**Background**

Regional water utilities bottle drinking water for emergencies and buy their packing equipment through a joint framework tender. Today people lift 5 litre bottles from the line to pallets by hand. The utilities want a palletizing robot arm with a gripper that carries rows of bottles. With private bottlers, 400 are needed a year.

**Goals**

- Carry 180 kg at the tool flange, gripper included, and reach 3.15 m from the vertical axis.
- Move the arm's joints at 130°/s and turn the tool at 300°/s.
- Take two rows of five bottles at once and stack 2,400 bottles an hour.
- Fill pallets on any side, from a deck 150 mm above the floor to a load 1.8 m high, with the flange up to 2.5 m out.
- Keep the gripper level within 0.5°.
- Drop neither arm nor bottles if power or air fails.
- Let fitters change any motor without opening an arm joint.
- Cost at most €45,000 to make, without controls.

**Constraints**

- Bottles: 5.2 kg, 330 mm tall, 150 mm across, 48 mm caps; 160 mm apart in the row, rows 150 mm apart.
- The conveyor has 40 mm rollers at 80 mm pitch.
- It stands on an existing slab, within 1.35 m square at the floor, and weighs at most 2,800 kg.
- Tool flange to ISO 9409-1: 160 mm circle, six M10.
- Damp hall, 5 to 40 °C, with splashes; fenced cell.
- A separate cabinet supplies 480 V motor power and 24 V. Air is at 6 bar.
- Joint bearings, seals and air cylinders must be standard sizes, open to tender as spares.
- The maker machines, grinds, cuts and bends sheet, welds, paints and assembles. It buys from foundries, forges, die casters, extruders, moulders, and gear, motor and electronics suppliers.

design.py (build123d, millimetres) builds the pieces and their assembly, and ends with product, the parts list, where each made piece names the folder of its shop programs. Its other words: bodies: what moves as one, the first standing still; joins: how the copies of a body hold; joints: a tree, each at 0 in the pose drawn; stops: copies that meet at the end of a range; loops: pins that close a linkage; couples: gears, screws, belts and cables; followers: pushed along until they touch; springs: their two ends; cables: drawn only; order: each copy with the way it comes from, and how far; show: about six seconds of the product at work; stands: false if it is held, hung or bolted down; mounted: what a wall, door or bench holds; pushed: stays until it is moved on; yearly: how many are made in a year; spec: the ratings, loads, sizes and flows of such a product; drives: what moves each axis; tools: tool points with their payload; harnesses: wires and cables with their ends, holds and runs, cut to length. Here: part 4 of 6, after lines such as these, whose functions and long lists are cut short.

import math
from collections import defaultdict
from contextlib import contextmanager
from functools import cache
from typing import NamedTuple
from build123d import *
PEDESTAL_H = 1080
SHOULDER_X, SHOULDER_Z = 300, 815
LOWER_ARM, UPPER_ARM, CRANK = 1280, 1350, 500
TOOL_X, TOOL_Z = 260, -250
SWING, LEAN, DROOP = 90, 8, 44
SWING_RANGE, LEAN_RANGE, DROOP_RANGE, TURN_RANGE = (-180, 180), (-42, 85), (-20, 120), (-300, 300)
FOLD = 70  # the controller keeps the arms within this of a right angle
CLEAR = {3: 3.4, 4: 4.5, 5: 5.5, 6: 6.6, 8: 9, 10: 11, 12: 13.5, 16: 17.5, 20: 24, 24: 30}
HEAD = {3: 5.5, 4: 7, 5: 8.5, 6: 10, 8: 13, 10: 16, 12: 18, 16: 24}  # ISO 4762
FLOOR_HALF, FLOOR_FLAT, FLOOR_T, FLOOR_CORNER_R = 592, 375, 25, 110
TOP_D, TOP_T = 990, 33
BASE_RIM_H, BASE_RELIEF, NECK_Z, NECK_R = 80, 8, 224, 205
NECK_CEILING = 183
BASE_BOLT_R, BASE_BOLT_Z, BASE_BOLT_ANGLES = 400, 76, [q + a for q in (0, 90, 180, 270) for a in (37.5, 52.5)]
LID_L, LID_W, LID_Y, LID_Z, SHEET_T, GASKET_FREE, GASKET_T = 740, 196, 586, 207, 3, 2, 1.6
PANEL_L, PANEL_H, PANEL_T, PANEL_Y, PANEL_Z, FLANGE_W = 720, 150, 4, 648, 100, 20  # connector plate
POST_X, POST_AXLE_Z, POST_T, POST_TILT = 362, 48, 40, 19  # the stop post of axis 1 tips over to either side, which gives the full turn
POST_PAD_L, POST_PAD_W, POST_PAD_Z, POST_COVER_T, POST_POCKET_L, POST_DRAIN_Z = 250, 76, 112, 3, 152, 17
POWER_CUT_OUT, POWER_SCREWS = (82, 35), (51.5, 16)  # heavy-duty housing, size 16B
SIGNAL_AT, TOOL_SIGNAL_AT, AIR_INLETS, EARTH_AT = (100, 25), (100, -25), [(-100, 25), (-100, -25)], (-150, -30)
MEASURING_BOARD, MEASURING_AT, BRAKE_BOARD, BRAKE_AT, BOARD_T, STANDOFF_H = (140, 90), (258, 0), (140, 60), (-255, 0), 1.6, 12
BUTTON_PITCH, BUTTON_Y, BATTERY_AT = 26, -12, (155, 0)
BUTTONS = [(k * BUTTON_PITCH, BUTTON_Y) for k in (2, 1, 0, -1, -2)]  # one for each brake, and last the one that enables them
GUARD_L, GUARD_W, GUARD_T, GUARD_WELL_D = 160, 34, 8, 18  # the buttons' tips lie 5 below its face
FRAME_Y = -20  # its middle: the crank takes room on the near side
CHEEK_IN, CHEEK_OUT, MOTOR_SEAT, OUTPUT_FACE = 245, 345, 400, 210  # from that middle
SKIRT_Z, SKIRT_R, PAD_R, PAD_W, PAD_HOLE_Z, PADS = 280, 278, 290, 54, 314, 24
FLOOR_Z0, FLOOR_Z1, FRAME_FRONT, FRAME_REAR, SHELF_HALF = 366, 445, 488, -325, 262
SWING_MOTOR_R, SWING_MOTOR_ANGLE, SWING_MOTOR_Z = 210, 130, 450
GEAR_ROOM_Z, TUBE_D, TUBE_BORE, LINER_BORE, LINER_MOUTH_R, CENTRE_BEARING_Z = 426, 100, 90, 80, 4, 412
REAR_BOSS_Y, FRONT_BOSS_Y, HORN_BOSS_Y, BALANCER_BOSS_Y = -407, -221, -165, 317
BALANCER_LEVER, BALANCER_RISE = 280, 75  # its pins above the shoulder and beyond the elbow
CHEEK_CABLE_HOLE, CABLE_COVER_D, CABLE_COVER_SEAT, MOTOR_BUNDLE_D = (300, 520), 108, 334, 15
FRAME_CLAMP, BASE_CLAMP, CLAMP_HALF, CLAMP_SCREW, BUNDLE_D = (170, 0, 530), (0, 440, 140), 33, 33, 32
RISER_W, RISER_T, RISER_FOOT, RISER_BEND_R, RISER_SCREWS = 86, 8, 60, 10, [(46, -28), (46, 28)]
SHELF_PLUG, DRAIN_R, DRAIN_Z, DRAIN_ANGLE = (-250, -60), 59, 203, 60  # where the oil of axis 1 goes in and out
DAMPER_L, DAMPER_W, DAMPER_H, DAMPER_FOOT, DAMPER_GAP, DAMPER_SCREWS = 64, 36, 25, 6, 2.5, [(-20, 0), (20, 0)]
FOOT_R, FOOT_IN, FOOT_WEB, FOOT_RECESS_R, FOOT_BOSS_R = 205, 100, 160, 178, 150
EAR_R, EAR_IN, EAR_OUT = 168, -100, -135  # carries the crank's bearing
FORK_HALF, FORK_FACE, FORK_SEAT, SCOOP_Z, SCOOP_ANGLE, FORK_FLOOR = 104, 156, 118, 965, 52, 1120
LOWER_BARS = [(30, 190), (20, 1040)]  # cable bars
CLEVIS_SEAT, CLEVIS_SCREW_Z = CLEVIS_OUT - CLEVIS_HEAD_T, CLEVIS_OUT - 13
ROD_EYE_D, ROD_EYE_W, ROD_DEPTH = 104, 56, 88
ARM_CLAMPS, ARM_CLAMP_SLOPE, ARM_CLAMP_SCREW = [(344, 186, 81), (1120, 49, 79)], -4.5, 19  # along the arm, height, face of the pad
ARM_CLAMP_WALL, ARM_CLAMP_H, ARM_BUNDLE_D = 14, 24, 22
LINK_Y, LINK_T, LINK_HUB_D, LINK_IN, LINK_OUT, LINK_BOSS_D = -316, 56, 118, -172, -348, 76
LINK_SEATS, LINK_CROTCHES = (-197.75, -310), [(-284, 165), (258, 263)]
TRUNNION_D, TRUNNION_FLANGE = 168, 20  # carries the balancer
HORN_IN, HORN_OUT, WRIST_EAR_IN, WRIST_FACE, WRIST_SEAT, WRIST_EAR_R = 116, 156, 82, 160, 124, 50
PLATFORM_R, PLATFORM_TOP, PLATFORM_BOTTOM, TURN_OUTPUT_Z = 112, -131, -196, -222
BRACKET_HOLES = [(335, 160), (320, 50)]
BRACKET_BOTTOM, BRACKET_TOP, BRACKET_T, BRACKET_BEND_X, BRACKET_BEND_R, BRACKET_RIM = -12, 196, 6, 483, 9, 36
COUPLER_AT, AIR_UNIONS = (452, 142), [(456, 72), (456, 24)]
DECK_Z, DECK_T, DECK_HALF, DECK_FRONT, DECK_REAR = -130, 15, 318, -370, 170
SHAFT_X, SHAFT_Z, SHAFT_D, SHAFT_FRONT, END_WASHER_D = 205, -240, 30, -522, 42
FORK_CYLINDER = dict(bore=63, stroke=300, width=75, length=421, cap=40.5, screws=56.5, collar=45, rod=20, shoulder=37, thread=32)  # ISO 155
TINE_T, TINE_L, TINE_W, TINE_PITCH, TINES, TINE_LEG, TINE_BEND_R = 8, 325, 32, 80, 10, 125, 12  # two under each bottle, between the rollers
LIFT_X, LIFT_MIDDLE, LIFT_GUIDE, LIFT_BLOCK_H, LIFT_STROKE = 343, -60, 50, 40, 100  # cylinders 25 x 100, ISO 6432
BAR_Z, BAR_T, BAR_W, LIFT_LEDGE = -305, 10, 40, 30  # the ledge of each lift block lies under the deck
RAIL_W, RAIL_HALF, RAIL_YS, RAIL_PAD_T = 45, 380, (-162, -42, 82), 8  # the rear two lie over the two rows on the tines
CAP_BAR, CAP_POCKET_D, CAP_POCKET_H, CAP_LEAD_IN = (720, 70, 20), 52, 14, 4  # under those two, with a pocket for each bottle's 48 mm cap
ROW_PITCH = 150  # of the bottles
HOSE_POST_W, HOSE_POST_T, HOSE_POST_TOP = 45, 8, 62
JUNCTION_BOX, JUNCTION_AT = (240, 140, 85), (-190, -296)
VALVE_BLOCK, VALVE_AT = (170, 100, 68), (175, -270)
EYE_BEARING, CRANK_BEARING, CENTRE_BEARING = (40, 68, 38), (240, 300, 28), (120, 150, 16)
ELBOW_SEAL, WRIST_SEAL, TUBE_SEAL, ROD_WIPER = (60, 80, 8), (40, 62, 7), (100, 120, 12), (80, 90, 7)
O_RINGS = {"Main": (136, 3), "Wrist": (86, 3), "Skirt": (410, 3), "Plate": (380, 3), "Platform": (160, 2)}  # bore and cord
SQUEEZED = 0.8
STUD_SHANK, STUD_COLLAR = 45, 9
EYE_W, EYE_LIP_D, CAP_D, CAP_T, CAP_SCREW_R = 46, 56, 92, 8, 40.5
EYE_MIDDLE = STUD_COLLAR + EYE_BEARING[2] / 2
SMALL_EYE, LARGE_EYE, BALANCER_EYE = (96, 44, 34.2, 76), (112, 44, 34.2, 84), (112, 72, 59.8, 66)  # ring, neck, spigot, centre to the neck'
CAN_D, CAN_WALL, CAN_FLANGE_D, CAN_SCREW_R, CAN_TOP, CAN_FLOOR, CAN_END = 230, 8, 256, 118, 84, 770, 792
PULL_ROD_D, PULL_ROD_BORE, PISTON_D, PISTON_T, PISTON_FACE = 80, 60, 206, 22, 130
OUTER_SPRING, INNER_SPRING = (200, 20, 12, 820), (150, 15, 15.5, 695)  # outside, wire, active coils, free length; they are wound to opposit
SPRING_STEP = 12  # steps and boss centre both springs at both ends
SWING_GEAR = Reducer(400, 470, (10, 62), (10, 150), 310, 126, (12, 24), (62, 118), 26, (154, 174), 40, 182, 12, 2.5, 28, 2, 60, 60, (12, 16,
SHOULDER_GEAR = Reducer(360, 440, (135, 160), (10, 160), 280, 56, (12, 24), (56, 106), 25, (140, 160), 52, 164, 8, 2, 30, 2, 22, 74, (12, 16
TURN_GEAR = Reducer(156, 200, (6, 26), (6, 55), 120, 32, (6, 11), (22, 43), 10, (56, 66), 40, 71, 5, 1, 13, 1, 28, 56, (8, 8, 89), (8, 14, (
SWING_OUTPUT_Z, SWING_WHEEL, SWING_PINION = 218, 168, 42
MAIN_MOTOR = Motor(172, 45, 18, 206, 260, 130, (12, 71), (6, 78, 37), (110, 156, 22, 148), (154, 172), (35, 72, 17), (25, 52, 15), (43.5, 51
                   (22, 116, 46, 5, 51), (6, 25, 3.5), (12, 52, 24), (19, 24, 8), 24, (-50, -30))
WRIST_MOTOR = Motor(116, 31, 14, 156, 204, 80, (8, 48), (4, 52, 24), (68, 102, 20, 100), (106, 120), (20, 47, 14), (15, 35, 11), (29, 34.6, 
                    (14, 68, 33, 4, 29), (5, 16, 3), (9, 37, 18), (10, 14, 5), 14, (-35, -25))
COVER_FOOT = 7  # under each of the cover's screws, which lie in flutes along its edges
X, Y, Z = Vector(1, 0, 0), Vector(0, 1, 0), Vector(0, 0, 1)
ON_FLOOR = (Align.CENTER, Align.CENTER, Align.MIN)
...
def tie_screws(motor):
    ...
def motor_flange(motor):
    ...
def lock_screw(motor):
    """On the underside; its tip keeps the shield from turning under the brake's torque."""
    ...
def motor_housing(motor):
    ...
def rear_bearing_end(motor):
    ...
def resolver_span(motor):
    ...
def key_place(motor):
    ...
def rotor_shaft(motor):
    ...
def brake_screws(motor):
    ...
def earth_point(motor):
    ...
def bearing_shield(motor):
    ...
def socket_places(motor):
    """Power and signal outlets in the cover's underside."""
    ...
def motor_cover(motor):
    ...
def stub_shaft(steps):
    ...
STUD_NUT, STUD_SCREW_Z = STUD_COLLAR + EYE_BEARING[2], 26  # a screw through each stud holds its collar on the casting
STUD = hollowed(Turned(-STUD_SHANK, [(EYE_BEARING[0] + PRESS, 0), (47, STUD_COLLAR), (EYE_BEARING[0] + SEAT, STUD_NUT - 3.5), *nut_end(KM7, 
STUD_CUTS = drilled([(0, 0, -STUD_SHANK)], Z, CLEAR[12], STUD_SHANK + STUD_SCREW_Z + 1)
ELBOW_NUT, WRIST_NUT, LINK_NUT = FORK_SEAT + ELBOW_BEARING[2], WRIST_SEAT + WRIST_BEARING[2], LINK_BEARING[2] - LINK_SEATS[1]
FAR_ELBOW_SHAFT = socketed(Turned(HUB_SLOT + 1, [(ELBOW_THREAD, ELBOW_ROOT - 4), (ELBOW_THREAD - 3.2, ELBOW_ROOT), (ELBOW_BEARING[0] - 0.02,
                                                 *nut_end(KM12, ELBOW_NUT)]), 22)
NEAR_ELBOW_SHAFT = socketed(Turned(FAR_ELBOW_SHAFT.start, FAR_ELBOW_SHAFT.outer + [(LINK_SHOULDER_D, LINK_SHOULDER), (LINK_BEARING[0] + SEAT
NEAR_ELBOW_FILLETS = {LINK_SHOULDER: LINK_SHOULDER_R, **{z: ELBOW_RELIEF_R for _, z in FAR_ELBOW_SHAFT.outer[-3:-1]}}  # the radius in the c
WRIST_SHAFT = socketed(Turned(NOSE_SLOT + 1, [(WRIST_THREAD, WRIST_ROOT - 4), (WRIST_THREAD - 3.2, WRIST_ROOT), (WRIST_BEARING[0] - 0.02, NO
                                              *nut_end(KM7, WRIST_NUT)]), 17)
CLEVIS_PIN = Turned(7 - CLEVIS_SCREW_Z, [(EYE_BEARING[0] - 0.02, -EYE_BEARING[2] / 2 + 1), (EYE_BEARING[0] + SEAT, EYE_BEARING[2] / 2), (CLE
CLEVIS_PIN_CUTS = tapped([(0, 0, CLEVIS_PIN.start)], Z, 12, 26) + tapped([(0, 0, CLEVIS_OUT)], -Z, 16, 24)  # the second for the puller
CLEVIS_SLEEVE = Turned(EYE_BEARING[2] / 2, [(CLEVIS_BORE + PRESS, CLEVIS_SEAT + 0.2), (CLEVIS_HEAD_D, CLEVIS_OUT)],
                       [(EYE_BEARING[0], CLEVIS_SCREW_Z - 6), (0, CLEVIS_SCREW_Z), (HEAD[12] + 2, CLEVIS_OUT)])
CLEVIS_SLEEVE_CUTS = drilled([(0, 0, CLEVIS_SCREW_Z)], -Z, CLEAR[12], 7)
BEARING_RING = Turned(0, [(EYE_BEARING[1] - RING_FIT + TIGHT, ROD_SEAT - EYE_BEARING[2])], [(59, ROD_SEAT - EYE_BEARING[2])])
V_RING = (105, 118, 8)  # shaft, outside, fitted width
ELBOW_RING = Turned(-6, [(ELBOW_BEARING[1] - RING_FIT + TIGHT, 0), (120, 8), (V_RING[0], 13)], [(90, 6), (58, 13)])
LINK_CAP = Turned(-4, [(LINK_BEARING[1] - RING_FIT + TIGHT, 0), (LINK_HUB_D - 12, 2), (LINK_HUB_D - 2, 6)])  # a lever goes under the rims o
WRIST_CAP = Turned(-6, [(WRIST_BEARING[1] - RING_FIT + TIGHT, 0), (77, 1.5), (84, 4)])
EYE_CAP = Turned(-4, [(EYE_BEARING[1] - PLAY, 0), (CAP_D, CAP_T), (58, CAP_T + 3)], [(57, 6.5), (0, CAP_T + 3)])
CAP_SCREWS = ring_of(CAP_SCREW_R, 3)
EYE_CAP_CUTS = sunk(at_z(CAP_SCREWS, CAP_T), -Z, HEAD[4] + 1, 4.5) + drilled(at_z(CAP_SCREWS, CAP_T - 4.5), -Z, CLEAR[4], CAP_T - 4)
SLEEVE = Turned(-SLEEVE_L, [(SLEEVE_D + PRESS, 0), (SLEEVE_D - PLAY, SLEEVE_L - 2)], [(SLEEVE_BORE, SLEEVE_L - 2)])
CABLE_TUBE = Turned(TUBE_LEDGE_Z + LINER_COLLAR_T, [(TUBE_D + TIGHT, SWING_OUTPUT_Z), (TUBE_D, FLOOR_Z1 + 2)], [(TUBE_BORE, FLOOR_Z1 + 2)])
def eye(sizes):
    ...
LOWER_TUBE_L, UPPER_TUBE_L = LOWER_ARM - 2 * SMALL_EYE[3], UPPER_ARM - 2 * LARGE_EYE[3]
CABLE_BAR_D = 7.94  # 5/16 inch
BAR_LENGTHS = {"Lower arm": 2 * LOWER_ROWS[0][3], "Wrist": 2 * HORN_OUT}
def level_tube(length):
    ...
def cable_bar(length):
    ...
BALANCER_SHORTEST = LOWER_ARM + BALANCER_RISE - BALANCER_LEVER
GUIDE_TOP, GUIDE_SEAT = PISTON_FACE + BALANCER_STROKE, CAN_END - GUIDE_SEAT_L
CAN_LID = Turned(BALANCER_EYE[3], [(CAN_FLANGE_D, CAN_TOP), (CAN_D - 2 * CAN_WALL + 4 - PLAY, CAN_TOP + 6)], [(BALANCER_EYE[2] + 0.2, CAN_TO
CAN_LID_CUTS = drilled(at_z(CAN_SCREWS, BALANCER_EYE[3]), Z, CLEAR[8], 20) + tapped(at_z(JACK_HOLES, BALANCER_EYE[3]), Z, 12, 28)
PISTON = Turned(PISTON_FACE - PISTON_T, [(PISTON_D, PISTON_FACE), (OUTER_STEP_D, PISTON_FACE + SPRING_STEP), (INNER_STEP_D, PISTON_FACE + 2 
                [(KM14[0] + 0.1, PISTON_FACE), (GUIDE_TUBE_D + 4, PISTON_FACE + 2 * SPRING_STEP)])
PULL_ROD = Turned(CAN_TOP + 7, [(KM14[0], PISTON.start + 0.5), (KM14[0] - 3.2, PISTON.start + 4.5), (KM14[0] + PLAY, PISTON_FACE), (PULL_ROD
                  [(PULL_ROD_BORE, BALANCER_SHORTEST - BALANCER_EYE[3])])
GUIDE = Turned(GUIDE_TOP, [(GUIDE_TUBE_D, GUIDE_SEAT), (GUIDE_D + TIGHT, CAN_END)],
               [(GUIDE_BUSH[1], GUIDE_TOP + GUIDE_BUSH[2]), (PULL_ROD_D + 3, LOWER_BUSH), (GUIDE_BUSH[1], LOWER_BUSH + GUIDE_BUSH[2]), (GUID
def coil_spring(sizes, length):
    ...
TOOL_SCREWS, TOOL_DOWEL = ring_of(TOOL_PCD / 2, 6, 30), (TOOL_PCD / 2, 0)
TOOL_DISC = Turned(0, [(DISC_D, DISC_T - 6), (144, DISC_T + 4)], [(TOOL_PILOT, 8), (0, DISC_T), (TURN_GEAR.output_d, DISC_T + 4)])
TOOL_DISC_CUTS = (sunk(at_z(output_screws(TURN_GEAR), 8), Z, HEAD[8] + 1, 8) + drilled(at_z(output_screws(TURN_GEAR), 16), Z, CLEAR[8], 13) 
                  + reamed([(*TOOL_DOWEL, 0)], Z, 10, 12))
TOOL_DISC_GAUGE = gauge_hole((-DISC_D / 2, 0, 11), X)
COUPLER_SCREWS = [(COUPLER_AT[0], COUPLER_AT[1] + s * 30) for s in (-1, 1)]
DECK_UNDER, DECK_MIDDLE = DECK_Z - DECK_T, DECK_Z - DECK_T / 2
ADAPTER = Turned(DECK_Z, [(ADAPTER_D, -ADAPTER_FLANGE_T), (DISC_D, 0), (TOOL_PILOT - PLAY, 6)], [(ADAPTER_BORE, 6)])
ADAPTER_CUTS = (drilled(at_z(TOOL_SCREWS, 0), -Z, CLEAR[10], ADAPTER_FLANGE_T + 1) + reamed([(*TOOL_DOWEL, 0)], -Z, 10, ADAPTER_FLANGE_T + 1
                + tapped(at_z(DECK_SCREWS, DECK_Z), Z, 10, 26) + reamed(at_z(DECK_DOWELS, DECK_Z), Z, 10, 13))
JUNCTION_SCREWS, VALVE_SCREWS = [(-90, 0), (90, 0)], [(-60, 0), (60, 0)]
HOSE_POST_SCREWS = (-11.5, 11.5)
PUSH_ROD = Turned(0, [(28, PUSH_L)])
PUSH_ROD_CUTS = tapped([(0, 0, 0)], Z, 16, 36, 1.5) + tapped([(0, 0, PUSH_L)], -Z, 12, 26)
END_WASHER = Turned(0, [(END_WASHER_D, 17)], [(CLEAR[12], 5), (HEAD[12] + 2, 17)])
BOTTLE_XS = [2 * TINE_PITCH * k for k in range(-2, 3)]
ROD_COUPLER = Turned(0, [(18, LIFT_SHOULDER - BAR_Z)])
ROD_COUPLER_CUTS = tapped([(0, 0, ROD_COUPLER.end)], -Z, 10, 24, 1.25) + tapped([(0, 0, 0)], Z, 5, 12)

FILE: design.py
CAP_OFFSET = (ROW_PITCH - RAIL_YS[2] + RAIL_YS[1]) / 2  # each row stands this far outside its rail's middle
CAP_BAR_SCREWS = [(TINE_PITCH * k, CAP_OFFSET) for k in (-3, -1, 1, 3)]
CAP_POCKETS = sunk([(x, 0, 0) for x in BOTTLE_XS], Z, CAP_POCKET_D, CAP_POCKET_H)
CAP_BAR_CUTS = sunk(at_z(CAP_BAR_SCREWS, 0), Z, HEAD[8] + 2, CAP_BAR[2] - BAR_T) + drilled(at_z(CAP_BAR_SCREWS, CAP_BAR[2] - BAR_T), Z, CLEAR[8], BAR_T + 1)


def make_cap_bar():
    r = CAP_POCKET_D / 2
    with BuildPart() as bar:
        Box(*CAP_BAR, align=ON_FLOOR)
        machine(CAP_POCKETS + CAP_BAR_CUTS)
        with Locations([cut.at for cut in CAP_POCKETS]):
            Cone(r + CAP_LEAD_IN, r, CAP_LEAD_IN, align=ON_FLOOR, mode=Mode.SUBTRACT)
    return bar.part


def make_slot_nut():
    return unit([brick(-10, 10, -9.5, 9.5, -2.4, 0), brick(-10, 10, -4.8, 4.8, -5, 4)], [pin(8, -5, 4)])


HOSE_POST_H = HOSE_POST_TOP - DECK_MIDDLE
HOSE_POST_CUTS = tapped([(x, HOSE_POST_H - 20, 0) for x in (-13, 13)], Z, 6, HOSE_POST_T + 2)


def make_hose_post():
    return plate(oblong(-HOSE_POST_W / 2, HOSE_POST_W / 2, -12, HOSE_POST_H, 3), HOSE_POST_T, [(x, 0, 7) for x in HOSE_POST_SCREWS], HOSE_POST_CUTS)


def make_hose_clamp():
    return unit([brick(-21, 21, -16, 16, 0, 27, 3)], [boss((0, -16, 13.5), Y, COIL_D, 32, 0), [pin(CLEAR[6], 0, 27, x) for x in (-13, 13)]])


# ================================================================ Covers, boards and fittings
def board_holes(length, width):
    return [(x, y * (width / 2 - 5)) for x in (5 - length / 2, 0, length / 2 - 5) for y in (-1, 1)]


BRAKE_BOARD_HOLES = [(x, -24) for x in (-65, -13, 13, 65)] + [(x, 25) for x in (-65, 0, 65)]
STANDOFFS = shifted(board_holes(*MEASURING_BOARD), MEASURING_AT) + shifted(BRAKE_BOARD_HOLES, BRAKE_AT)
BATTERY_SCREWS = shifted([(0, -40), (0, 40)], BATTERY_AT)
GUARD_SCREWS = shifted(ring_of(GUARD_L / 2 - 7, 2), (0, BUTTON_Y))
PANEL_CUTS = (tapped(at_z(corners_of(*POWER_SCREWS) + BATTERY_SCREWS + shifted(GUARD_SCREWS, BRAKE_AT), 0), Z, 4, PANEL_T + 1.5) + tapped(at_z(STANDOFFS, 0), Z, 3, PANEL_T + 1)
              + tapped([(*EARTH_AT, 0)], Z, 6, PANEL_T + 2))


def make_base_lid():
    return plate(centred(LID_L, LID_W, 10), SHEET_T, sized(LID_SCREWS, CLEAR[6]))


def gasket(length, width, screws):
    return plate(centred(length, width, 10), GASKET_FREE, sized(screws, CLEAR[6]), windows=[centred(length - 2 * FLANGE_W, width - 2 * FLANGE_W, 10)])


def make_connector_plate():
    holes = sized(PANEL_SCREWS, CLEAR[6]) + sized([SIGNAL_AT, TOOL_SIGNAL_AT, *AIR_INLETS], 20.5) + sized(shifted(BUTTONS, BRAKE_AT), 12.5)
    return plate(centred(PANEL_L, PANEL_H, 10), PANEL_T, holes, PANEL_CUTS, [centred(*POWER_CUT_OUT, 3)])


GUARD_CUTS = drilled(at_z(GUARD_SCREWS, 0), Z, CLEAR[4], GUARD_T + 1)


def make_button_guard():
    return plate(Pos(0, BUTTON_Y) * centred(GUARD_L, GUARD_W, 6), GUARD_T, sized(BUTTONS, GUARD_WELL_D), GUARD_CUTS)


def make_bottom_plate():
    half = [(140, -402, 10), (140, -190, 30), (190, -140, 30), (403, -140, 10), (403, 140, 10), (190, 140, 30), (150, 190, 30), (150, 350, 30), (215, 420, 30), (403, 420, 10), (403, 655, 25)]
    return plate(rounded(half + [(-x, y, r) for x, y, r in half[::-1]]), SHEET_T, sized(BOTTOM_SCREWS, CLEAR[6]))


def make_cable_cover():
    return plate(Face(Wire.make_circle(CABLE_COVER_D / 2)), SHEET_T, sized(CABLE_COVER_SCREWS, CLEAR[6]) + [(0, 0, 36)])


def make_grommet():
    d = MOTOR_BUNDLE_D
    return unit([tube(d, 36, 0, SHEET_T), tube(d, 42, -4, 0), spun([(d / 2, SHEET_T), (21, SHEET_T), (19, 8), (d / 2, 10)])])


def make_measuring_board():
    return plate(centred(*MEASURING_BOARD), BOARD_T, sized(board_holes(*MEASURING_BOARD), 3.2))


def make_brake_board():
    return plate(centred(*BRAKE_BOARD), BOARD_T, sized(BRAKE_BOARD_HOLES, 3.2))


def make_standoff():
    return unit([hexagon(5.5, 0, STANDOFF_H), pin(3, -4, 0)], [pin(3, STANDOFF_H - 7, STANDOFF_H)])


def make_button():
    return unit([brick(-6, 6, -6, 6, 0, 4, 1), pin(7, 4, 9), pin(15, 9, STANDOFF_H - 0.3), spun([(0, 9), (6, 9), (6, 19, 1.5), (0, 19)])])


def make_battery():
    return unit([brick(-19, 19, -46, 46, 0, 4, 5), brick(-18, 18, -33, 33, 4, 40, 6)], [[pin(CLEAR[4], 0, 4, 0, y) for y in (-40, 40)]])


def make_power_socket():
    length, width = POWER_CUT_OUT
    return unit([slab(centred(113, 43, 4), 4, draft=0), slab(centred(93.5, 43, 6), 29, 2, 0), brick(1 - length / 2, length / 2 - 1, 1 - width / 2, width / 2 - 1, -14, 0, 3),
                 *[boss((x, -26, 18), Y, 7, 52, 0) for x in (-25, 25)]],
                [brick(-42, 42, -18, 18, 16, 29, 3), [pin(3, 6, 16, 6 * x - 33, 7 * y) for x in range(12) for y in (-1, 0, 1)], [pin(CLEAR[4], 0, 4, x, y) for x, y in corners_of(*POWER_SCREWS)]])


def make_round_socket(thread, flats, nose):
    return unit([pin(thread, -11, 0), hexagon(flats, 0, 4), pin(nose, 4, 14)], [tube(nose - 4.5, nose - 2, 6, 14), pin(nose - 3, 13, 14), [pin(nose / 10, 6, 13, x, y) for x, y in ring_of(nose / 2 - 3.5, 8)]])


def make_panel_nut():
    return unit([hexagon(24, 0, 3)], [pin(20, 0, 3)])


def make_earth_nut():
    return unit([hexagon(10, 0, 5.2)], [pin(6, 0, 5.2)])


def make_air_union():
    return unit([pin(20, -16, 0), hexagon(24, 0, 8), pin(18, -22, 22)], [pin(7, -22, 22)])


def make_air_elbow():
    return unit([pin(20, -16, 0), hexagon(24, 0, 8), pin(18, -22, 30), boss((0, 0, 20), -X, 17, 28, 0)], [pin(7, -22, 23), boss((0, 0, 20), -X, 7, 28, 0)])


def make_air_fitting(thread, flats, hose, length=16):
    return unit([pin(thread, -6, 0), hexagon(flats, 0, length - 9), pin(hose + 5, length - 9, length)], [pin(hose - 2, -6, length)])


def clamp_halves():
    return brick(-43, 43, -15, 15, -CLAMP_HALF, CLAMP_HALF, 4) - boss((0, -15, 0), Y, BUNDLE_D, 30, 0)


def make_harness_clamp():
    return unit([clamp_halves()], [[pin(CLEAR[6], -CLAMP_HALF, CLAMP_HALF, s * CLAMP_SCREW) for s in (-1, 1)], [pin(12, CLAMP_HALF - 6, CLAMP_HALF, s * CLAMP_SCREW) for s in (-1, 1)]])


def make_base_clamp():
    return unit([clamp_halves()], [[pin(d, z, CLAMP_HALF, s * CLAMP_SCREW) for s in (-1, 1)] for d, z in ((6, -CLAMP_HALF), (CLEAR[6], 18 - CLAMP_HALF))])


def make_arm_clamp():
    return unit([brick(-15, 15, -26, 26, 0, 42, 4)], [boss((-15, 0, ARM_CLAMP_H), X, ARM_BUNDLE_D, 30, 0), [pin(8, 0, 14, 0, s * ARM_CLAMP_SCREW) for s in (-1, 1)]])


CLIP_RISE = 18  # from a cable bar to the middle of the bundle


def make_bar_clip(d):
    return unit([boss((-8, 0, CLIP_RISE), X, d + 6, 16, 0), brick(-8, 8, -9, 9, -5, 12)], [boss((-8, 0, CLIP_RISE), X, d, 16, 0), boss((0, -9, 0), Y, CABLE_BAR_D, 18, 0), brick(-CABLE_BAR_D / 2, CABLE_BAR_D / 2, -9, 9, -5, 0)])


def make_cable_clip():
    return unit([boss((28, -7.5, -11), Y, 26, 15, 0), brick(-8, 28, -7.5, 7.5, 0, 2)], [boss((28, -8, -11), Y, 20, 16, 0), pin(CLEAR[6], 0, 2)])


PLUG_L = 34


def make_tool_cable_plug():
    return unit([spun([(6, -7), (7.5, -7), (7.5, 6), (6.5, 6), (6.5, 22), (5, PLUG_L), (0, PLUG_L), (0, 0), (6, 0)])])


def make_coupler():
    return unit([slab(centred(40, 82, 5), 52, 4, 1), *[boss((0, s * 39, 26), Y * s, 16, 7) for s in (-1, 1)], boss((-18, 0, 28), -X, 12, 8, 0), pin(12, -16, 0)],
                [[pin(6, 0, 12, 0, y - COUPLER_AT[1]) for _, y in COUPLER_SCREWS]])


JUNCTION_PORTS = [along((x, -JUNCTION_BOX[1] / 2, z), -Y) for x, z in ((-5, 46), (25, 20), (58, 46))] + [along((JUNCTION_BOX[0] / 2, y, z), X) for y, z in ((-35, 22), (10, 46))]
SPARE_PORTS = [along((72, -JUNCTION_BOX[1] / 2, 20), -Y), along((JUNCTION_BOX[0] / 2, 45, 46), X)]
JUNCTION_TOGGLE = along((-JUNCTION_BOX[0] / 2, -48, 46), -X)
VALVE_FACE_SCREWS = [along((x, -VALVE_BLOCK[1] / 2, z), -Y) for x, z in ((-13, 42), (11, 24), (11, 42), (11, 60))]
VALVE_PORTS = ([along((x, -VALVE_BLOCK[1] / 2, z), -Y) for x in (-66, -40) for z in (18, 46)] + [along((VALVE_BLOCK[0] / 2, y, 46), X) for y in (34, 2)])
VALVE_INLETS = [along((x, 28, VALVE_BLOCK[2]), Z) for x in (-66, 62)]
CHECK_VALVE_L = 22


def make_junction_box():
    length, width, height = JUNCTION_BOX
    return unit([slab(centred(length, width, 8), height - 19, draft=0), Pos(0, 0, height - 19) * slab(centred(length + 5, width + 5, 10), 19, 3),
                 JUNCTION_TOGGLE * spun([(0, 0), (13, 0), (13, 14, 3), (4, 16), (2.5, 38, 1), (0, 38)]),
                 *[port * solid for port in JUNCTION_PORTS + SPARE_PORTS for solid in (hexagon(22, 0, 5), pin(12, 5, 14))]],
                [Pos(0, 0, 14) * slab(centred(length - 40, width - 8), height - 18, draft=0), [pin(6, 0, 12, x, y) for x, y in JUNCTION_SCREWS], [pin(10, height - 4, height, x, y) for x, y in corners_of(length / 2 - 11, width / 2 - 11)]])


def make_valve_block():
    length, width, height = VALVE_BLOCK
    return unit([slab(centred(length, width, 2), height, 2, 0), boss((-length / 2, -20, 34), -X, 12, 14, 0), *[head * pin(10, 0, 2) for head in VALVE_FACE_SCREWS]],
                [[pin(6, 0, 12, x, y) for x, y in VALVE_SCREWS], [port * pin(9.73, -8, 0) for port in VALVE_PORTS], [port * pin(13.16, -8, 0) for port in VALVE_INLETS],
                 [brick(x, x + 1, -width, width, 34, height) for x in (-24, -2, 20, 42)], [head * hexagon(5, -1, 2) for head in VALVE_FACE_SCREWS]])


def make_cylinder_switch():
    return unit([brick(-4.6, 2, -2.6, 2.6, -15, 15)], [boss((-5, 0, 10), X, 3, 8, 0)])


# ================================================================ Turned pieces, and pieces that come in several sizes
def make_pivot_stud():
    return turned(STUD, STUD_CUTS)


def make_far_elbow_shaft():
    return stub_shaft(FAR_ELBOW_SHAFT)


def make_near_elbow_shaft():
    with BuildPart() as shaft:
        add(stub_shaft(NEAR_ELBOW_SHAFT))
        for z, r in NEAR_ELBOW_FILLETS.items():
            fillet(shaft.edges().filter_by(GeomType.CIRCLE).filter_by_position(Axis.Z, z - 0.1, z + 0.1).sort_by(SortBy.RADIUS)[0], r)
    return shaft.part


def make_wrist_shaft():
    return stub_shaft(WRIST_SHAFT)


def make_clevis_pin():
    return turned(CLEVIS_PIN, CLEVIS_PIN_CUTS)


def make_clevis_sleeve():
    return turned(CLEVIS_SLEEVE, CLEVIS_SLEEVE_CUTS)


def make_bearing_ring():
    return turned(BEARING_RING)


def make_elbow_ring():
    return turned(ELBOW_RING)


def make_link_cap():
    return turned(LINK_CAP)


def make_wrist_cap():
    return turned(WRIST_CAP)

def make_eye_cap():
    return turned(EYE_CAP, EYE_CAP_CUTS)


def make_stop_axle():
    return turned(STOP_AXLE, STOP_AXLE_CUTS)


def make_locating_sleeve():
    return turned(SLEEVE)


def make_cable_tube():
    return turned(CABLE_TUBE)


def make_balancer_lid():
    return turned(CAN_LID, CAN_LID_CUTS)


def make_balancer_piston():
    return turned(PISTON)


def make_pull_rod():
    return turned(PULL_ROD)


def make_guide_tube():
    return turned(GUIDE)


def make_tool_disc():
    return turned(TOOL_DISC, TOOL_DISC_CUTS + TOOL_DISC_GAUGE)


def make_adapter():
    return turned(ADAPTER, ADAPTER_CUTS)


def make_push_rod():
    return turned(PUSH_ROD, PUSH_ROD_CUTS)


def make_end_washer():
    return turned(END_WASHER)


def make_rod_coupler():
    return turned(ROD_COUPLER, ROD_COUPLER_CUTS)


def make_small_eye():
    return eye(SMALL_EYE)


def make_large_eye():
    return eye(LARGE_EYE)


def make_balancer_eye():
    return eye(BALANCER_EYE)


def make_lower_rod_tube():
    return level_tube(LOWER_TUBE_L)


def make_upper_rod_tube():
    return level_tube(UPPER_TUBE_L)


def make_lower_arm_cable_bar():
    return cable_bar(BAR_LENGTHS["Lower arm"])


def make_wrist_cable_bar():
    return cable_bar(BAR_LENGTHS["Wrist"])


def make_outer_spring():
    return coil_spring(OUTER_SPRING, OUTER_FITTED)


def make_inner_spring():
    return coil_spring(INNER_SPRING, INNER_FITTED)


def make_lid_gasket():
    return gasket(LID_L, LID_W, LID_SCREWS)


def make_connector_gasket():
    return gasket(PANEL_L, PANEL_H, PANEL_SCREWS)


def make_main_motor_flange():
    return motor_flange(MAIN_MOTOR)


def make_main_motor_housing():
    return motor_housing(MAIN_MOTOR)


def make_main_motor_shaft():
    return rotor_shaft(MAIN_MOTOR)


def make_main_bearing_shield():
    return bearing_shield(MAIN_MOTOR)


def make_main_motor_cover():
    return motor_cover(MAIN_MOTOR)


def make_wrist_motor_flange():
    return motor_flange(WRIST_MOTOR)


def make_wrist_motor_housing():
    return motor_housing(WRIST_MOTOR)


def make_wrist_motor_shaft():
    return rotor_shaft(WRIST_MOTOR)


def make_wrist_bearing_shield():
    return bearing_shield(WRIST_MOTOR)


def make_wrist_motor_cover():
    return motor_cover(WRIST_MOTOR)


# ================================================================ Assembly, in the order of work
PLACES, BODIES, JOINS, JOINTS, COUPLES, LOOPS = defaultdict(list), defaultdict(list), [], [], [], []
BENCHES = [[]]  # the steps of the product, and of the groups that are being built aside
OVER = Rot(180, 0, 0)


def xyz(point):
    return [round(v, 4) + 0.0 for v in (point.position if isinstance(point, Location) else point)]


def up(place):
    return place.z_axis.direction


def lifted(place, z):
    return place * Pos(0, 0, z)


def spread(place, points, z=0, turn=Location()):
    return [place * Pos(x, y, z) * turn for x, y in points]


def put(piece, body, places):
    """Adds copies of a piece to a body, and gives their names."""
    places = [places] if isinstance(places, Location) else places
    names = [f"{piece}-{len(PLACES[piece]) + k + 1}" for k in range(len(places))]
    PLACES[piece] += places
    BODIES[body] += names
    return names


def step(names, way=None, travel=0):
    """The copies come from a way over a travel, or by a list of moves."""
    BENCHES[-1].append({"put": names, **({"from": xyz(way), "travel": travel} if travel else {"path": [xyz(move) for move in way]} if way else {})})


def fit(piece, body, places, way=None, travel=0, **joins):
    """Puts copies in place in one step; press="Shaft-1" and the like join them."""
    names = put(piece, body, places)
    step(names, way, travel)
    JOINS.extend([name, other, kind] for kind, other in joins.items() for name in names)
    return names[0]


def screws(size, body, places, *moves):  # all are set with locking liquid, which also seals those that reach into oil; it isn't listed as a join
    way, travel = up(places[0]), int(size.split("x")[1]) + 2
    fit(f"Screw {size}", body, places, *([[way * travel, *moves]] if moves else [way, travel]))


def lock_nut(size, body, place, travel, on):
    fit(f"Lock nut M{size}", body, place, up(place), travel, glue=on)  # with thread-locking liquid


def o_ring(ring, body, face, travel):
    """The face's z points into the groove."""
    fit(f"{ring} O-ring", body, lifted(face, SQUEEZED * O_RINGS[ring][1] / 2), -up(face), travel)


def bearing(kind, place, inner, outer, way, travel, on=None, into=None):
    rings = put(f"{kind} inner ring", inner, place) + put(f"{kind} outer ring", outer, place)
    step(rings, way, travel)
    JOINS.extend([ring, other, "press"] for ring, other in zip(rings, (on, into)) if other)


@contextmanager
def aside(name, way, travel):
    BENCHES.append([])
    yield
    BENCHES[0].append({"group": name, "steps": BENCHES.pop()})
    step([f"@{name}"], way, travel)


def joint(name, on, moves, place, span=None, kind="hinge", **more):
    JOINTS.append({"name": name, "type": kind, "on": on, "moves": moves, "at": xyz(place), "axis": xyz(up(place)), **({"range": list(span)} if span else {}), **more})


def loop(first, second, place):
    LOOPS.append({"between": [first, second], "at": xyz(place), "axis": xyz(up(place))})


def across(place, y, s=1, at=(0, 0)):
    """On a pivot's axis at y, with z toward the far side (s = 1) or the near side."""
    return place * along((at[0], y, at[1]), Y * s, X * -s)


def toward(place, other):
    """The place turned about its z until x points at the other."""
    return along(place.position, up(place), other.position - place.position)


FOOT = Pos(0, 0, PEDESTAL_H)
SHOULDER = FOOT * Pos(SHOULDER_X, 0, SHOULDER_Z)
LOWER, CRANKED = SHOULDER * Rot(0, LEAN, 0), SHOULDER * Rot(0, DROOP, 0)
ELBOW = Pos(lifted(LOWER, LOWER_ARM).position)
UPPER = ELBOW * Rot(0, DROOP, 0)
ROD = Pos((CRANKED * Pos(-CRANK, 0, 0)).position) * Rot(0, LEAN, 0)
WRIST = Pos((UPPER * Pos(UPPER_ARM, 0, 0)).position)
TOOL = WRIST * Pos(TOOL_X, 0, TOOL_Z)
BALANCER_HEAD, BALANCER_FOOT = across(LOWER, BALANCER_BOSS_Y, 1, (0, LOWER_ARM + BALANCER_RISE)), across(SHOULDER, BALANCER_BOSS_Y, 1, (0, BALANCER_LEVER))
BALANCER = along(lifted(BALANCER_HEAD, EYE_MIDDLE).position, BALANCER_FOOT.position - BALANCER_HEAD.position, Y)
DRAWN_OUT = round((BALANCER_FOOT.position - BALANCER_HEAD.position).length - BALANCER_SHORTEST, 3)
OUTER_FITTED = CAN_FLOOR - PISTON_FACE - DRAWN_OUT
INNER_FITTED = OUTER_FITTED - 2 * SPRING_STEP
LOWER_PIVOTS = [across(place, REAR_BOSS_Y, -1, REAR_PIN) for place in (SHOULDER, ELBOW)]
UPPER_PIVOTS = [across(ELBOW, FRONT_BOSS_Y, 1, FRONT_PIN), across(WRIST, HORN_BOSS_Y, -1, FRONT_PIN)]
PANEL = across(FOOT, PANEL_Y + GASKET_T + PANEL_T, -1, (0, PANEL_Z))
BRACKET = across(WRIST, BRACKET_T - HORN_IN, -1)

joint("axis 1", "base", "frame", lifted(FOOT, SKIRT_Z), [a - SWING for a in SWING_RANGE])
# Axes 2 and 3 each reach their ends only while the other follows within FOLD of a right angle; "after" gives the other one fixed angle
joint("axis 2", "frame", "lower arm", across(SHOULDER, FAR_OUTPUT), [a - LEAN for a in LEAN_RANGE], after={"axis 3": sum(LEAN_RANGE) / 2 - DROOP})
joint("axis 3", "frame", "crank", across(SHOULDER, NEAR_OUTPUT), [a - DROOP for a in DROOP_RANGE], after={"axis 2": DROOP_RANGE[0] + FOLD - LEAN})
joint("elbow", "lower arm", "upper arm", across(ELBOW, 0), (LEAN - DROOP - FOLD, LEAN - DROOP + FOLD))
joint("crank pin", "crank", "parallel rod", across(ROD, 0))
joint("link", "upper arm", "link", across(ELBOW, sum(LINK_SEATS) / 2))
joint("wrist", "upper arm", "wrist", across(WRIST, 0))
joint("lower rod", "frame", "lower rod", lifted(LOWER_PIVOTS[0], EYE_MIDDLE))
joint("upper rod", "link", "upper rod", lifted(UPPER_PIVOTS[0], EYE_MIDDLE))
joint("balancer head", "lower arm", "can", lifted(BALANCER_HEAD, EYE_MIDDLE))
joint("balancer stroke", "can", "pull rod", BALANCER, (-DRAWN_OUT - 5, GUIDE_TOP - PISTON_FACE - DRAWN_OUT), "slide")
joint("axis 4", "wrist", "tool", TOOL, TURN_RANGE)
joint("fork", "tool", "fork", across(TOOL, 0, 1, (0, SHAFT_Z)), (0, FORK_CYLINDER["stroke"]), "slide")
joint("hold-down", "tool", "hold-down", TOOL * Pos(0, LIFT_MIDDLE, DECK_Z) * OVER, (0, LIFT_STROKE), "slide")
loop("parallel rod", "upper arm", across(ROD, 0, 1, (0, LOWER_ARM)))
loop("lower rod", "link", lifted(LOWER_PIVOTS[1], EYE_MIDDLE))
loop("upper rod", "wrist", lifted(UPPER_PIVOTS[1], EYE_MIDDLE))
loop("pull rod", "frame", lifted(BALANCER_FOOT, EYE_MIDDLE))


def geared(follows, drive, ratio, between):
    COUPLES.append({"follows": follows, "drive": drive, "ratio": ratio, "between": between, "unit": True})


def reducer(kind, gear, axis, place, case_body, carrier_body, angle, way=None, travel=0):
    """A bought reducer whose carrier stands at the angle; gives its case, its carrier and one crankshaft."""
    turn, crank_angle = place * Rot(0, 0, angle), -gear.pins * angle
    parts = put(f"{kind} reducer case", case_body, place) + put(f"{kind} reducer carrier", carrier_body, turn)
    for k, crank in enumerate(spread(turn, crank_centres(gear), turn=Rot(0, 0, crank_angle))):
        name = f"crankshaft {axis}{'abc'[k]}"
        parts += put(f"{kind} reducer crankshaft", name, crank)
        joint(name, carrier_body, name, lifted(crank, gear.discs[1]))
    for s, which in ((1, "first"), (-1, "second")):
        name, disc = f"{which} disc {axis}", turn * Pos(*polar(s * gear.throw, crank_angle))
        parts += put(f"{kind} reducer {which} disc", name, disc)
        joint(name, f"crankshaft {axis}a", name, disc * Pos(*crank_centres(gear)[0], sum(disc_span(gear, s)) / 2))
        geared(name, f"axis {axis}", -gear.pins if gear is SWING_GEAR or up(place).Y < -0.5 else gear.pins, [parts[-1], parts[gear is not SWING_GEAR]])
    for letter, crank in zip("abc", parts[2:]):
        geared(f"crankshaft {axis}{letter}", f"first disc {axis}", -1, [crank, parts[5]])
    parts += put(f"{kind} reducer bearing", case_body, [lifted(place, z) for z in main_bearing_zs(gear)]) + put(f"{kind} reducer seal", case_body, lifted(place, gear.seal[0]))
    if gear is SWING_GEAR:
        parts += put("Centre gear", "centre gear", place)
        joint("centre gear", carrier_body, "centre gear", lifted(place, gear.gears[0]))
        geared("centre gear", "crankshaft 1a", -gear.planet / gear.sun, [parts[-1], parts[2]])
    step(parts, way, travel)
    return parts[:3]


MOTORS, CLIPS = {}, []


def motor(kind, m, axis, place, body, pinion, angle):
    """A servo motor, built on the bench and screwed to its seat; its rotor stands at the angle."""
    rotor, turn, back, main = f"rotor {axis}", place * Rot(0, 0, angle), up(place), m is MAIN_MOTOR
    brake_end, (shoulder, top) = m.shield[1] + m.brake[2], resolver_span(m)
    with aside(f"motor {axis}", back, 70):
        housing = fit(f"{kind} motor housing", body, place)
        stator = fit(f"{kind} stator", body, place, -back, 150, glue=housing)  # hot-cured adhesive; a shrink fit would let go in the warm aluminium
        shield = fit(f"{kind} bearing shield", body, place, back, 90, press=housing)
        fit("Lock screw", body, place * along(lock_screw(m), -Y), -place.y_axis.direction, 20)
        fit(f"{kind} wave washer", body, lifted(place, rear_bearing_end(m)), -back, 175)
        with aside(rotor, -back, 250):
            shaft = fit(f"{kind} motor shaft", rotor, turn)
            magnets = fit(f"{kind} rotor", rotor, turn, back, 215, press=shaft)
            bearing(f"{kind} front bearing", lifted(place, m.flange_t - m.front_bearing[2]), rotor, body, -back, 40, on=shaft)
            bearing(f"{kind} rear bearing", lifted(place, rear_bearing_end(m) - m.rear_bearing[2]), rotor, body, back, 90, on=shaft)
            fit(f"{kind} key", rotor, turn * key_place(m), turn.x_axis.direction, 10)
        flange = fit(f"{kind} motor flange", body, place, -back, 40)  # flange and cover are bedded on a film of sealant, which isn't drawn
        screws("M6x25" if main else "M4x16", body, spread(place, tie_screws(m), m.tie[0] + 1, OVER))
        fit(f"{kind} motor seal", body, lifted(place, -2) * OVER, -back, 20, press=flange)
        brake = put(f"{kind} brake", body, lifted(place, m.shield[1])) + put(f"{kind} brake disc", rotor, lifted(turn, m.shield[1]))
        step(brake, back, 80)
        screws("M5x55" if main else "M4x40", body, spread(place, brake_screws(m), brake_end))
        screws("M4x8", body, [place * Pos(earth_point(m))])
        resolver = put(f"{kind} resolver", body, lifted(place, shoulder)) + put(f"{kind} resolver rotor", rotor, lifted(place, shoulder))
        step(resolver, back, 30)
        JOINS.extend([[brake[1], shaft, "press"], [resolver[0], brake[0], "glue"]])
        fit("Resolver washer", rotor, lifted(place, top), back, 10)
        screws("M4x10", rotor, [lifted(place, top + 1.2)])  # clamps the resolver's rotor once it is set to the magnets
        with aside(f"motor cover {axis}", back, 40):
            cover = fit(f"{kind} motor cover", body, place)
            sockets = [fit(name, body, place * at, up(place * at), 15) for name, at in zip(("Motor socket" if main else "Wrist motor socket", "Resolver socket"), socket_places(m))]
        screws("M6x20" if main else "M4x16", body, spread(place, tie_screws(m), m.housing_end + COVER_FOOT))
        gear = fit(pinion, rotor, turn, -back, 30, press=shaft)
        screws("M8x70" if main else "M5x45", rotor, [lifted(place, m.teeth[0] + m.drive[2]) * OVER])
        o_ring(kind, body, place, 60)
    screws("M12x30" if main else "M8x25", body, spread(place, corners_of(m.mount[1], m.mount[1]), m.flange_t))
    joint(rotor, body, rotor, lifted(place, m.stator[2]))
    MOTORS[axis] = dict(sizes=m, place=place, stator=stator, rotor=magnets, shield=shield, brake=brake[0], resolver=resolver[0], cover=cover, sockets=sockets)
    return gear


def level_rod(body, eye_name, sizes, tube_name, pivots, way, travel):
    ends = [lifted(pivot, EYE_MIDDLE) for pivot in pivots]
    line = along(ends[0].position, ends[1].position - ends[0].position)
    with aside(body, way, travel):
        rod_tube = fit(tube_name, body, lifted(line, sizes[3]))
        for here, there, s in ((*ends, -1), (*ends[::-1], 1)):
            fit(eye_name, body, toward(here, there), up(line) * s, 25, weld=rod_tube)


def stud(pivot, body, casting):
    name = fit("Pivot stud", body, pivot, up(pivot), 50, press=casting)
    screws("M12x90", body, [lifted(pivot, STUD_SCREW_Z)])
    return name


def each(piece, body, origin, places, travel):
    """Copies that each come along their own axis."""
    for place in places:
        fit(piece, body, origin * place, up(origin * place), travel)


def dampers(body, origin, seats):
    for place in seats:
        each("Damper", body, origin, [place], 12)
        screws("M6x16", body, spread(origin * place, DAMPER_SCREWS, DAMPER_FOOT))


def close_eye(pivot, other, body, eye_body, on):
    """Bearing, nut and cap of a rod's eye."""
    cap = lifted(toward(pivot, other), EYE_MIDDLE + EYE_W / 2)
    bearing("Eye bearing", lifted(pivot, STUD_COLLAR), body, eye_body, up(pivot), 50, on=on)
    lock_nut(35, body, lifted(pivot, STUD_NUT), 12, on)
    fit("Eye cap", eye_body, cap, up(pivot), 12)
    screws("M4x12", eye_body, spread(cap, CAP_SCREWS, CAP_T - 4.5))


def bar_clip(d, body, origin, at, slope, hand, bar, out, y=0):
    """A clip on a cable bar; the bundle runs along its x at the slope, over the bar (hand = 1) or under it."""
    place = origin * Pos(at[0], y, at[1]) * Rot(0, -slope, 0) * Rot(90 - 90 * hand, 0, 0)
    CLIPS.append((fit(f"Bar clip {d}", body, place, [up(place) * 12, out], clamp=bar), place))


def bulkhead(piece, body, place, thickness):
    name = fit(piece, body, place, up(place), 25)
    fit("Panel nut", body, lifted(place, -thickness) * OVER, -up(place), 22)
    return name


# ---- Pedestal
fit("Floor plate", "base", Location())
fit("Pedestal shell", "base", Pos(0, 0, FLOOR_T), Z, 20, weld="Floor plate-1")
fit("Top plate", "base", lifted(FOOT, -TOP_T), Z, 20, weld="Pedestal shell-1")
fit("Anchor", "base", spread(Location(), ANCHORS, FLOOR_T), Z, 30)
fit("Locating sleeve", "base", spread(FOOT, SLEEVES), Z, 25, press="Top plate-1")

# ---- Axis 1
SWING_AT, POST_PIVOT = lifted(FOOT, SWING_OUTPUT_Z), FOOT * along((POST_X, 0, POST_AXLE_Z), X)
joint("stop post", "base", "stop post", POST_PIVOT, (-2 * POST_TILT, 0), holds_by="load")  # the frame's lug tips it over, and is stopped by it a degree past each end of the swing
with aside("swing unit", Z, 30):
    fit("Frame", "frame", FOOT)
    fit("Taper plug M16", "frame", FOOT * Pos(*SHELF_PLUG, FLOOR_Z1), Z, 15)
    o_ring("Skirt", "frame", lifted(FOOT, SKIRT_Z), 10)
    with aside("swing reducer", -Z, 150):
        reducer("Swing", SWING_GEAR, 1, SWING_AT, "frame", "base", 0)
        bearing("Centre bearing", lifted(FOOT, CENTRE_BEARING_Z), "centre gear", "frame", Z, 20, on="Centre gear-1")
    screws("M12x55", "frame", spread(SWING_AT, ring_screws(SWING_GEAR), SWING_GEAR.flange[0] + 13, OVER))
    with aside("base", -Z, 240):
        fit("Base", "base", FOOT)
        with aside("cable tube", Z, 45):
            fit("Cable tube", "base", FOOT, press="Base-1")
            fit("Tube liner", "base", lifted(FOOT, CABLE_TUBE.start) * OVER, -Z, 65, press="Cable tube-1")
        o_ring("Main", "base", SWING_AT * OVER, 240)
        fit("Taper plug M16", "base", FOOT * DRAIN_PLUG, up(DRAIN_PLUG), 15)
        fit("Post cover", "base", FOOT * Pos(POST_X, 0, POST_PAD_Z), Z, 10, glue="Base-1")
        fit("Stop post", "stop post", POST_PIVOT * Rot(0, 0, POST_TILT) * Pos(0, 0, -POST_T / 2), Z, 110)
        fit("Stop axle", "base", FOOT * along(POST_AXLE_AT, -X) * Pos(0, 0, 2), X, 95)
        fit("Axle washer", "base", FOOT * POST_KEEPER, up(POST_KEEPER), 10)
        fit("Cover screw", "base", lifted(FOOT * POST_KEEPER, 1.6), up(POST_KEEPER), 15)
    screws("M16x60", "base", spread(FOOT, output_screws(SWING_GEAR), NECK_CEILING, OVER))
    fit("Tube seal", "frame", lifted(FOOT, FLOOR_Z1) * OVER, Z, 20, press="Frame-1")
    fit("Tube liner", "base", lifted(FOOT, CABLE_TUBE.end), Z, 65, press="Cable tube-1")
    fit("Bottom plate", "base", lifted(FOOT, BASE_RELIEF - SHEET_T), -Z, 15)
    fit("Cover screw", "base", spread(FOOT, BOTTOM_SCREWS, BASE_RELIEF - SHEET_T, OVER), -Z, 15)
for hand in (1, -1):
    for fastener, height in (("Base washer", BASE_BOLT_Z), ("Base bolt", BASE_BOLT_Z + 4)):
        fit(fastener, "base", spread(FOOT, [(x, y) for x, y in BASE_BOLTS if x * hand > 0], height), [Z * 150, Vector(500 * hand, -150, 0)])
motor("Main", MAIN_MOTOR, 1, FOOT * Pos(*SWING_MOTOR_AT, SWING_MOTOR_Z) * Rot(0, 0, 90), "frame", "Swing pinion", SWING_MOTOR_ANGLE + 90 + 180 / SWING_PINION)
fit("Harness riser", "frame", FOOT * RISER, Z, 20)
screws("M8x20", "frame", spread(FOOT * RISER, RISER_SCREWS, RISER_T))
SWING_RATIO = SWING_GEAR.ratio * SWING_WHEEL / SWING_PINION
geared("rotor 1", "axis 1", SWING_RATIO, ["Swing pinion-1", "Centre gear-1"])

# ---- Axes 2 and 3
with aside("lower arm", Vector(0.6, 0, 0.8), 600):
    fit("Lower arm", "lower arm", LOWER)
    fit("Lower arm cable bar", "lower arm", [across(LOWER, 0, 1, at) for at in LOWER_BARS], -Y, 310, glue="Lower arm-1")
    for number, hand in enumerate((-1, 1)):
        bar_clip(ARM_BUNDLE_D, "lower arm", LOWER, LOWER_BARS[number], 90, hand, f"Lower arm cable bar-{number + 1}", up(LOWER) * 420 * hand)
    dampers("lower arm", LOWER, ARM_DAMPERS + FOLD_DAMPERS)
    each("Grease nipple", "lower arm", LOWER, ELBOW_NIPPLES, 8)
    with aside("crank", -Y, 50):
        bearing("Crank bearing", across(SHOULDER, EAR_OUT), "crank", "lower arm", Y, 50, on=fit("Crank", "crank", CRANKED))
        dampers("crank", CRANKED, CRANK_DAMPERS)
CABLE_COVERS = {}
for number, hand, holder, phase in ((2, 1, "lower arm", 60 + LEAN), (3, -1, "crank", -DROOP)):
    output = across(SHOULDER, FRAME_Y + hand * OUTPUT_FACE, hand)
    cover_plate = lifted(output, SHOULDER_GEAR.flange[1])
    *_, crankshaft = reducer("Shoulder", SHOULDER_GEAR, number, output, "frame", holder, phase, up(output), 150)
    with aside(f"motor plate {number}", up(output), 20):
        fit("Motor plate", "frame", cover_plate)
        o_ring("Plate", "frame", cover_plate, 10)
    screws("M12x55", "frame", spread(cover_plate, ring_screws(SHOULDER_GEAR), PLATE_SCREW_Z))
    for cluster in (0, 120, 240):
        holes = [hole for hole in output_screws(SHOULDER_GEAR) if Vector(hole).dot(Vector(polar(1, cluster))) > 0]
        inward = (output * Rot(0, 0, phase + cluster)).x_axis.direction * -80
        screws("M12x50", holder, spread(output * Rot(0, 0, phase), holes, FOOT_WEB - FAR_OUTPUT, OVER), Y * -38 * hand, inward, Y * -90 * hand, Vector(450, 0, -60))
    for fitting, hole in zip(("Oil plug", "Drain coupling"), spread(cover_plate, OIL_HOLES, PLATE_T - 3)):
        fit(fitting, "frame", hole, up(output), 15)
    geared(f"rotor {number}", f"axis {number}", hand * SHOULDER_GEAR.ratio,
           [motor("Main", MAIN_MOTOR, number, lifted(cover_plate, PLATE_T), "frame", "Shoulder pinion", 60 + SHOULDER_GEAR.ratio * phase), crankshaft])
    CABLE_COVERS[number] = across(FOOT, FRAME_Y + hand * CABLE_COVER_SEAT, hand, CHEEK_CABLE_HOLE)
    with aside(f"cable cover {number}", up(output), 15):
        fit("Cable cover", "frame", CABLE_COVERS[number])
        fit("Grommet", "frame", CABLE_COVERS[number], up(output), 10)
    fit("Cover screw", "frame", spread(CABLE_COVERS[number], CABLE_COVER_SCREWS, SHEET_T), up(output), 15)

# ---- Upper arm and parallel rod
ARM_CLAMP_PLACES = [UPPER * along((x, ARM_CLAMP_WALL - y, z), Y, at_y([polar(1, ARM_CLAMP_SLOPE)], 0)[0]) for x, z, y in ARM_CLAMPS]
fit("Upper arm", "upper arm", UPPER, up(LOWER), 350)
for hand, stub in ((1, "Far elbow shaft"), (-1, "Near elbow shaft")):
    outward = across(UPPER, 0, hand)
    stub = fit(stub, "upper arm", outward, Y * hand, 135, glue="Upper arm-1")  # screwed in, with locking liquid
    fit("Elbow seal", "lower arm", lifted(outward, FORK_HALF + 2), Y * hand, 245, press="Lower arm-1")
    bearing("Elbow bearing", lifted(outward, FORK_SEAT), "upper arm", "lower arm", Y * hand, 235, on=stub, into="Lower arm-1")
    lock_nut(60, "upper arm", lifted(outward, ELBOW_NUT), 210, stub)
fit("Elbow ring", "lower arm", across(ELBOW, -FORK_FACE, -1), -Y, 200, press="Lower arm-1")
fit("Link seal", "lower arm", across(ELBOW, LINK_IN + V_RING[2], -1), -Y, 190, press="Elbow ring-1")  # it is stretched on
ROD_ENDS = [(lifted(ROD, z), holder) for z, holder in ((0, "crank"), (LOWER_ARM, "upper arm"))]
with aside("parallel rod", -ROD.x_axis.direction, 150):
    fit("Parallel rod", "parallel rod", ROD)
    for end, holder in ROD_ENDS:
        bearing("Eye bearing", across(end, -EYE_BEARING[2] / 2), holder, "parallel rod", -Y, 50, into="Parallel rod-1")
        fit("Bearing ring", "parallel rod", across(end, -ROD_EYE_W / 2), -Y, 15, press="Parallel rod-1")
for origin, holder in ((CRANKED, "crank"), (UPPER, "upper arm")):
    fit("Clevis sleeve", holder, across(origin, 0, 1, (-CRANK, 0)), Y, 50, press=f"{holder.capitalize()}-1")
    clevis_pin = fit("Clevis pin", holder, across(origin, 0, -1, (-CRANK, 0)), -Y, 110, press=f"{holder.capitalize()}-1")
    JOINS.append([clevis_pin.replace("Clevis pin", "Eye bearing inner ring"), clevis_pin, "press"])
    screws("M12x30", holder, [across(origin, CLEVIS_SCREW_Z, 1, (-CRANK, 0))])

# ---- Wrist and axis 4
TURN_AT = WRIST * Pos(TOOL_X, 0, TURN_OUTPUT_Z)

with aside("wrist", UPPER.x_axis.direction, 250):
    fit("Wrist housing", "wrist", WRIST)
    o_ring("Platform", "wrist", WRIST * Pos(TOOL_X, 0, PLATFORM_BOTTOM), 10)
    each("Taper plug M10", "wrist", WRIST, WRIST_PLUGS, 12)
    each("Grease nipple", "wrist", WRIST, WRIST_NIPPLES, 8)
    fit("Wrist cable bar", "wrist", [across(WRIST, 0, 1, at) for at in WRIST_BARS], -Y, 320, glue="Wrist housing-1")
    bar_clip(20, "wrist", WRIST, WRIST_BARS[0], -58, -1, "Wrist cable bar-1", Z * -130, -20)
    bar_clip(14, "wrist", WRIST, WRIST_BARS[0], -42, 1, "Wrist cable bar-1", Z * 450, 32)
    with aside("wrist bracket", X, 100):
        fit("Wrist bracket", "wrist", BRACKET)
        fit("Tool connector", "wrist", BRACKET * Pos(*COUPLER_AT, BRACKET_T), -Y, 20)
        screws("M6x16", "wrist", spread(BRACKET, COUPLER_SCREWS, 0, OVER))
        for union in spread(BRACKET, AIR_UNIONS, BRACKET_T):
            bulkhead("Air elbow", "wrist", union, BRACKET_T)
    fit("Cable clip", "wrist", WRIST * HORN_CLIP, X, 100)
    fit("Cover screw", "wrist", lifted(WRIST * HORN_CLIP, 2), Y, 300)
    screws("M8x16", "wrist", spread(BRACKET, BRACKET_HOLES, 0, OVER))
    *_, crankshaft = reducer("Wrist", TURN_GEAR, 4, TURN_AT, "wrist", "tool", 0, -Z, 50)
    screws("M8x25", "wrist", spread(TURN_AT, ring_screws(TURN_GEAR), TURN_GEAR.flange[0] + 9, OVER))
    geared("rotor 4", "axis 4", TURN_GEAR.ratio, [motor("Wrist", WRIST_MOTOR, 4, WRIST * Pos(TOOL_X, 0, PLATFORM_TOP) * Rot(0, 0, 90), "wrist", "Wrist pinion", 60), crankshaft])
    fit("Tool disc", "tool", TOOL, -Z, 10)
    screws("M8x25", "tool", spread(TOOL, output_screws(TURN_GEAR), 16, OVER))
    fit("Tool dowel", "tool", TOOL * Pos(*TOOL_DOWEL, -13), -Z, 15, press="Tool disc-1")
for hand in (1, -1):
    outward = across(WRIST, 0, hand)
    stub = fit("Wrist shaft", "upper arm", outward, Y * hand, 145, glue="Upper arm-1")  # screwed in, with locking liquid
    fit("Wrist seal", "wrist", lifted(outward, WRIST_SEAT - WRIST_SEAL[2] - 2), Y * hand, 50, press="Wrist housing-1")
    bearing("Wrist bearing", lifted(outward, WRIST_SEAT), "upper arm", "wrist", Y * hand, 40, on=stub, into="Wrist housing-1")
    lock_nut(35, "upper arm", lifted(outward, WRIST_NUT), 20, stub)
    fit("Wrist cap", "wrist", lifted(outward, WRIST_FACE), Y * hand, 10, press="Wrist housing-1")

# ---- Levelling rods and link
FRAME_STUD, HORN_STUD = stud(LOWER_PIVOTS[0], "frame", "Frame-1"), stud(UPPER_PIVOTS[1], "wrist", "Wrist housing-1")
level_rod("upper rod", "Large eye", LARGE_EYE, "Upper rod tube", UPPER_PIVOTS, -Y, 60)
with aside("link", -Y, 190):
    fit("Link", "link", ELBOW)
    each("Grease nipple", "link", ELBOW, [LINK_NIPPLE], 8)
    REAR_STUD, FRONT_STUD = stud(LOWER_PIVOTS[1], "link", "Link-1"), stud(UPPER_PIVOTS[0], "link", "Link-1")
    bearing("Link bearing", across(ELBOW, LINK_SEATS[0]), "upper arm", "link", Y, 30, on="Near elbow shaft-1", into="Link-1")
bearing("Link bearing", across(ELBOW, LINK_SEATS[1], -1), "upper arm", "link", -Y, 45, on="Near elbow shaft-1", into="Link-1")
lock_nut(45, "upper arm", across(ELBOW, -LINK_NUT, -1), 20, "Near elbow shaft-1")
fit("Link cap", "link", across(ELBOW, LINK_OUT, -1), -Y, 10, press="Link-1")
level_rod("lower rod", "Small eye", SMALL_EYE, "Lower rod tube", LOWER_PIVOTS, -Y, 60)
close_eye(*LOWER_PIVOTS, "frame", "lower rod", FRAME_STUD)
close_eye(*LOWER_PIVOTS[::-1], "link", "lower rod", REAR_STUD)
close_eye(*UPPER_PIVOTS, "link", "upper rod", FRONT_STUD)
close_eye(*UPPER_PIVOTS[::-1], "wrist", "upper rod", HORN_STUD)

# ---- Balancer
TRUNNION, PULLED, DOWN = across(LOWER, FORK_FACE, 1, (0, LOWER_ARM)), lifted(BALANCER, DRAWN_OUT), up(BALANCER)
fit("Trunnion", "lower arm", TRUNNION, Y, 10)
screws("M12x40", "lower arm", spread(TRUNNION, TRUNNION_SCREWS, TRUNNION_FLANGE))
HEAD_STUD, FOOT_STUD = stud(BALANCER_HEAD, "lower arm", "Trunnion-1"), stud(BALANCER_FOOT, "frame", "Frame-1")
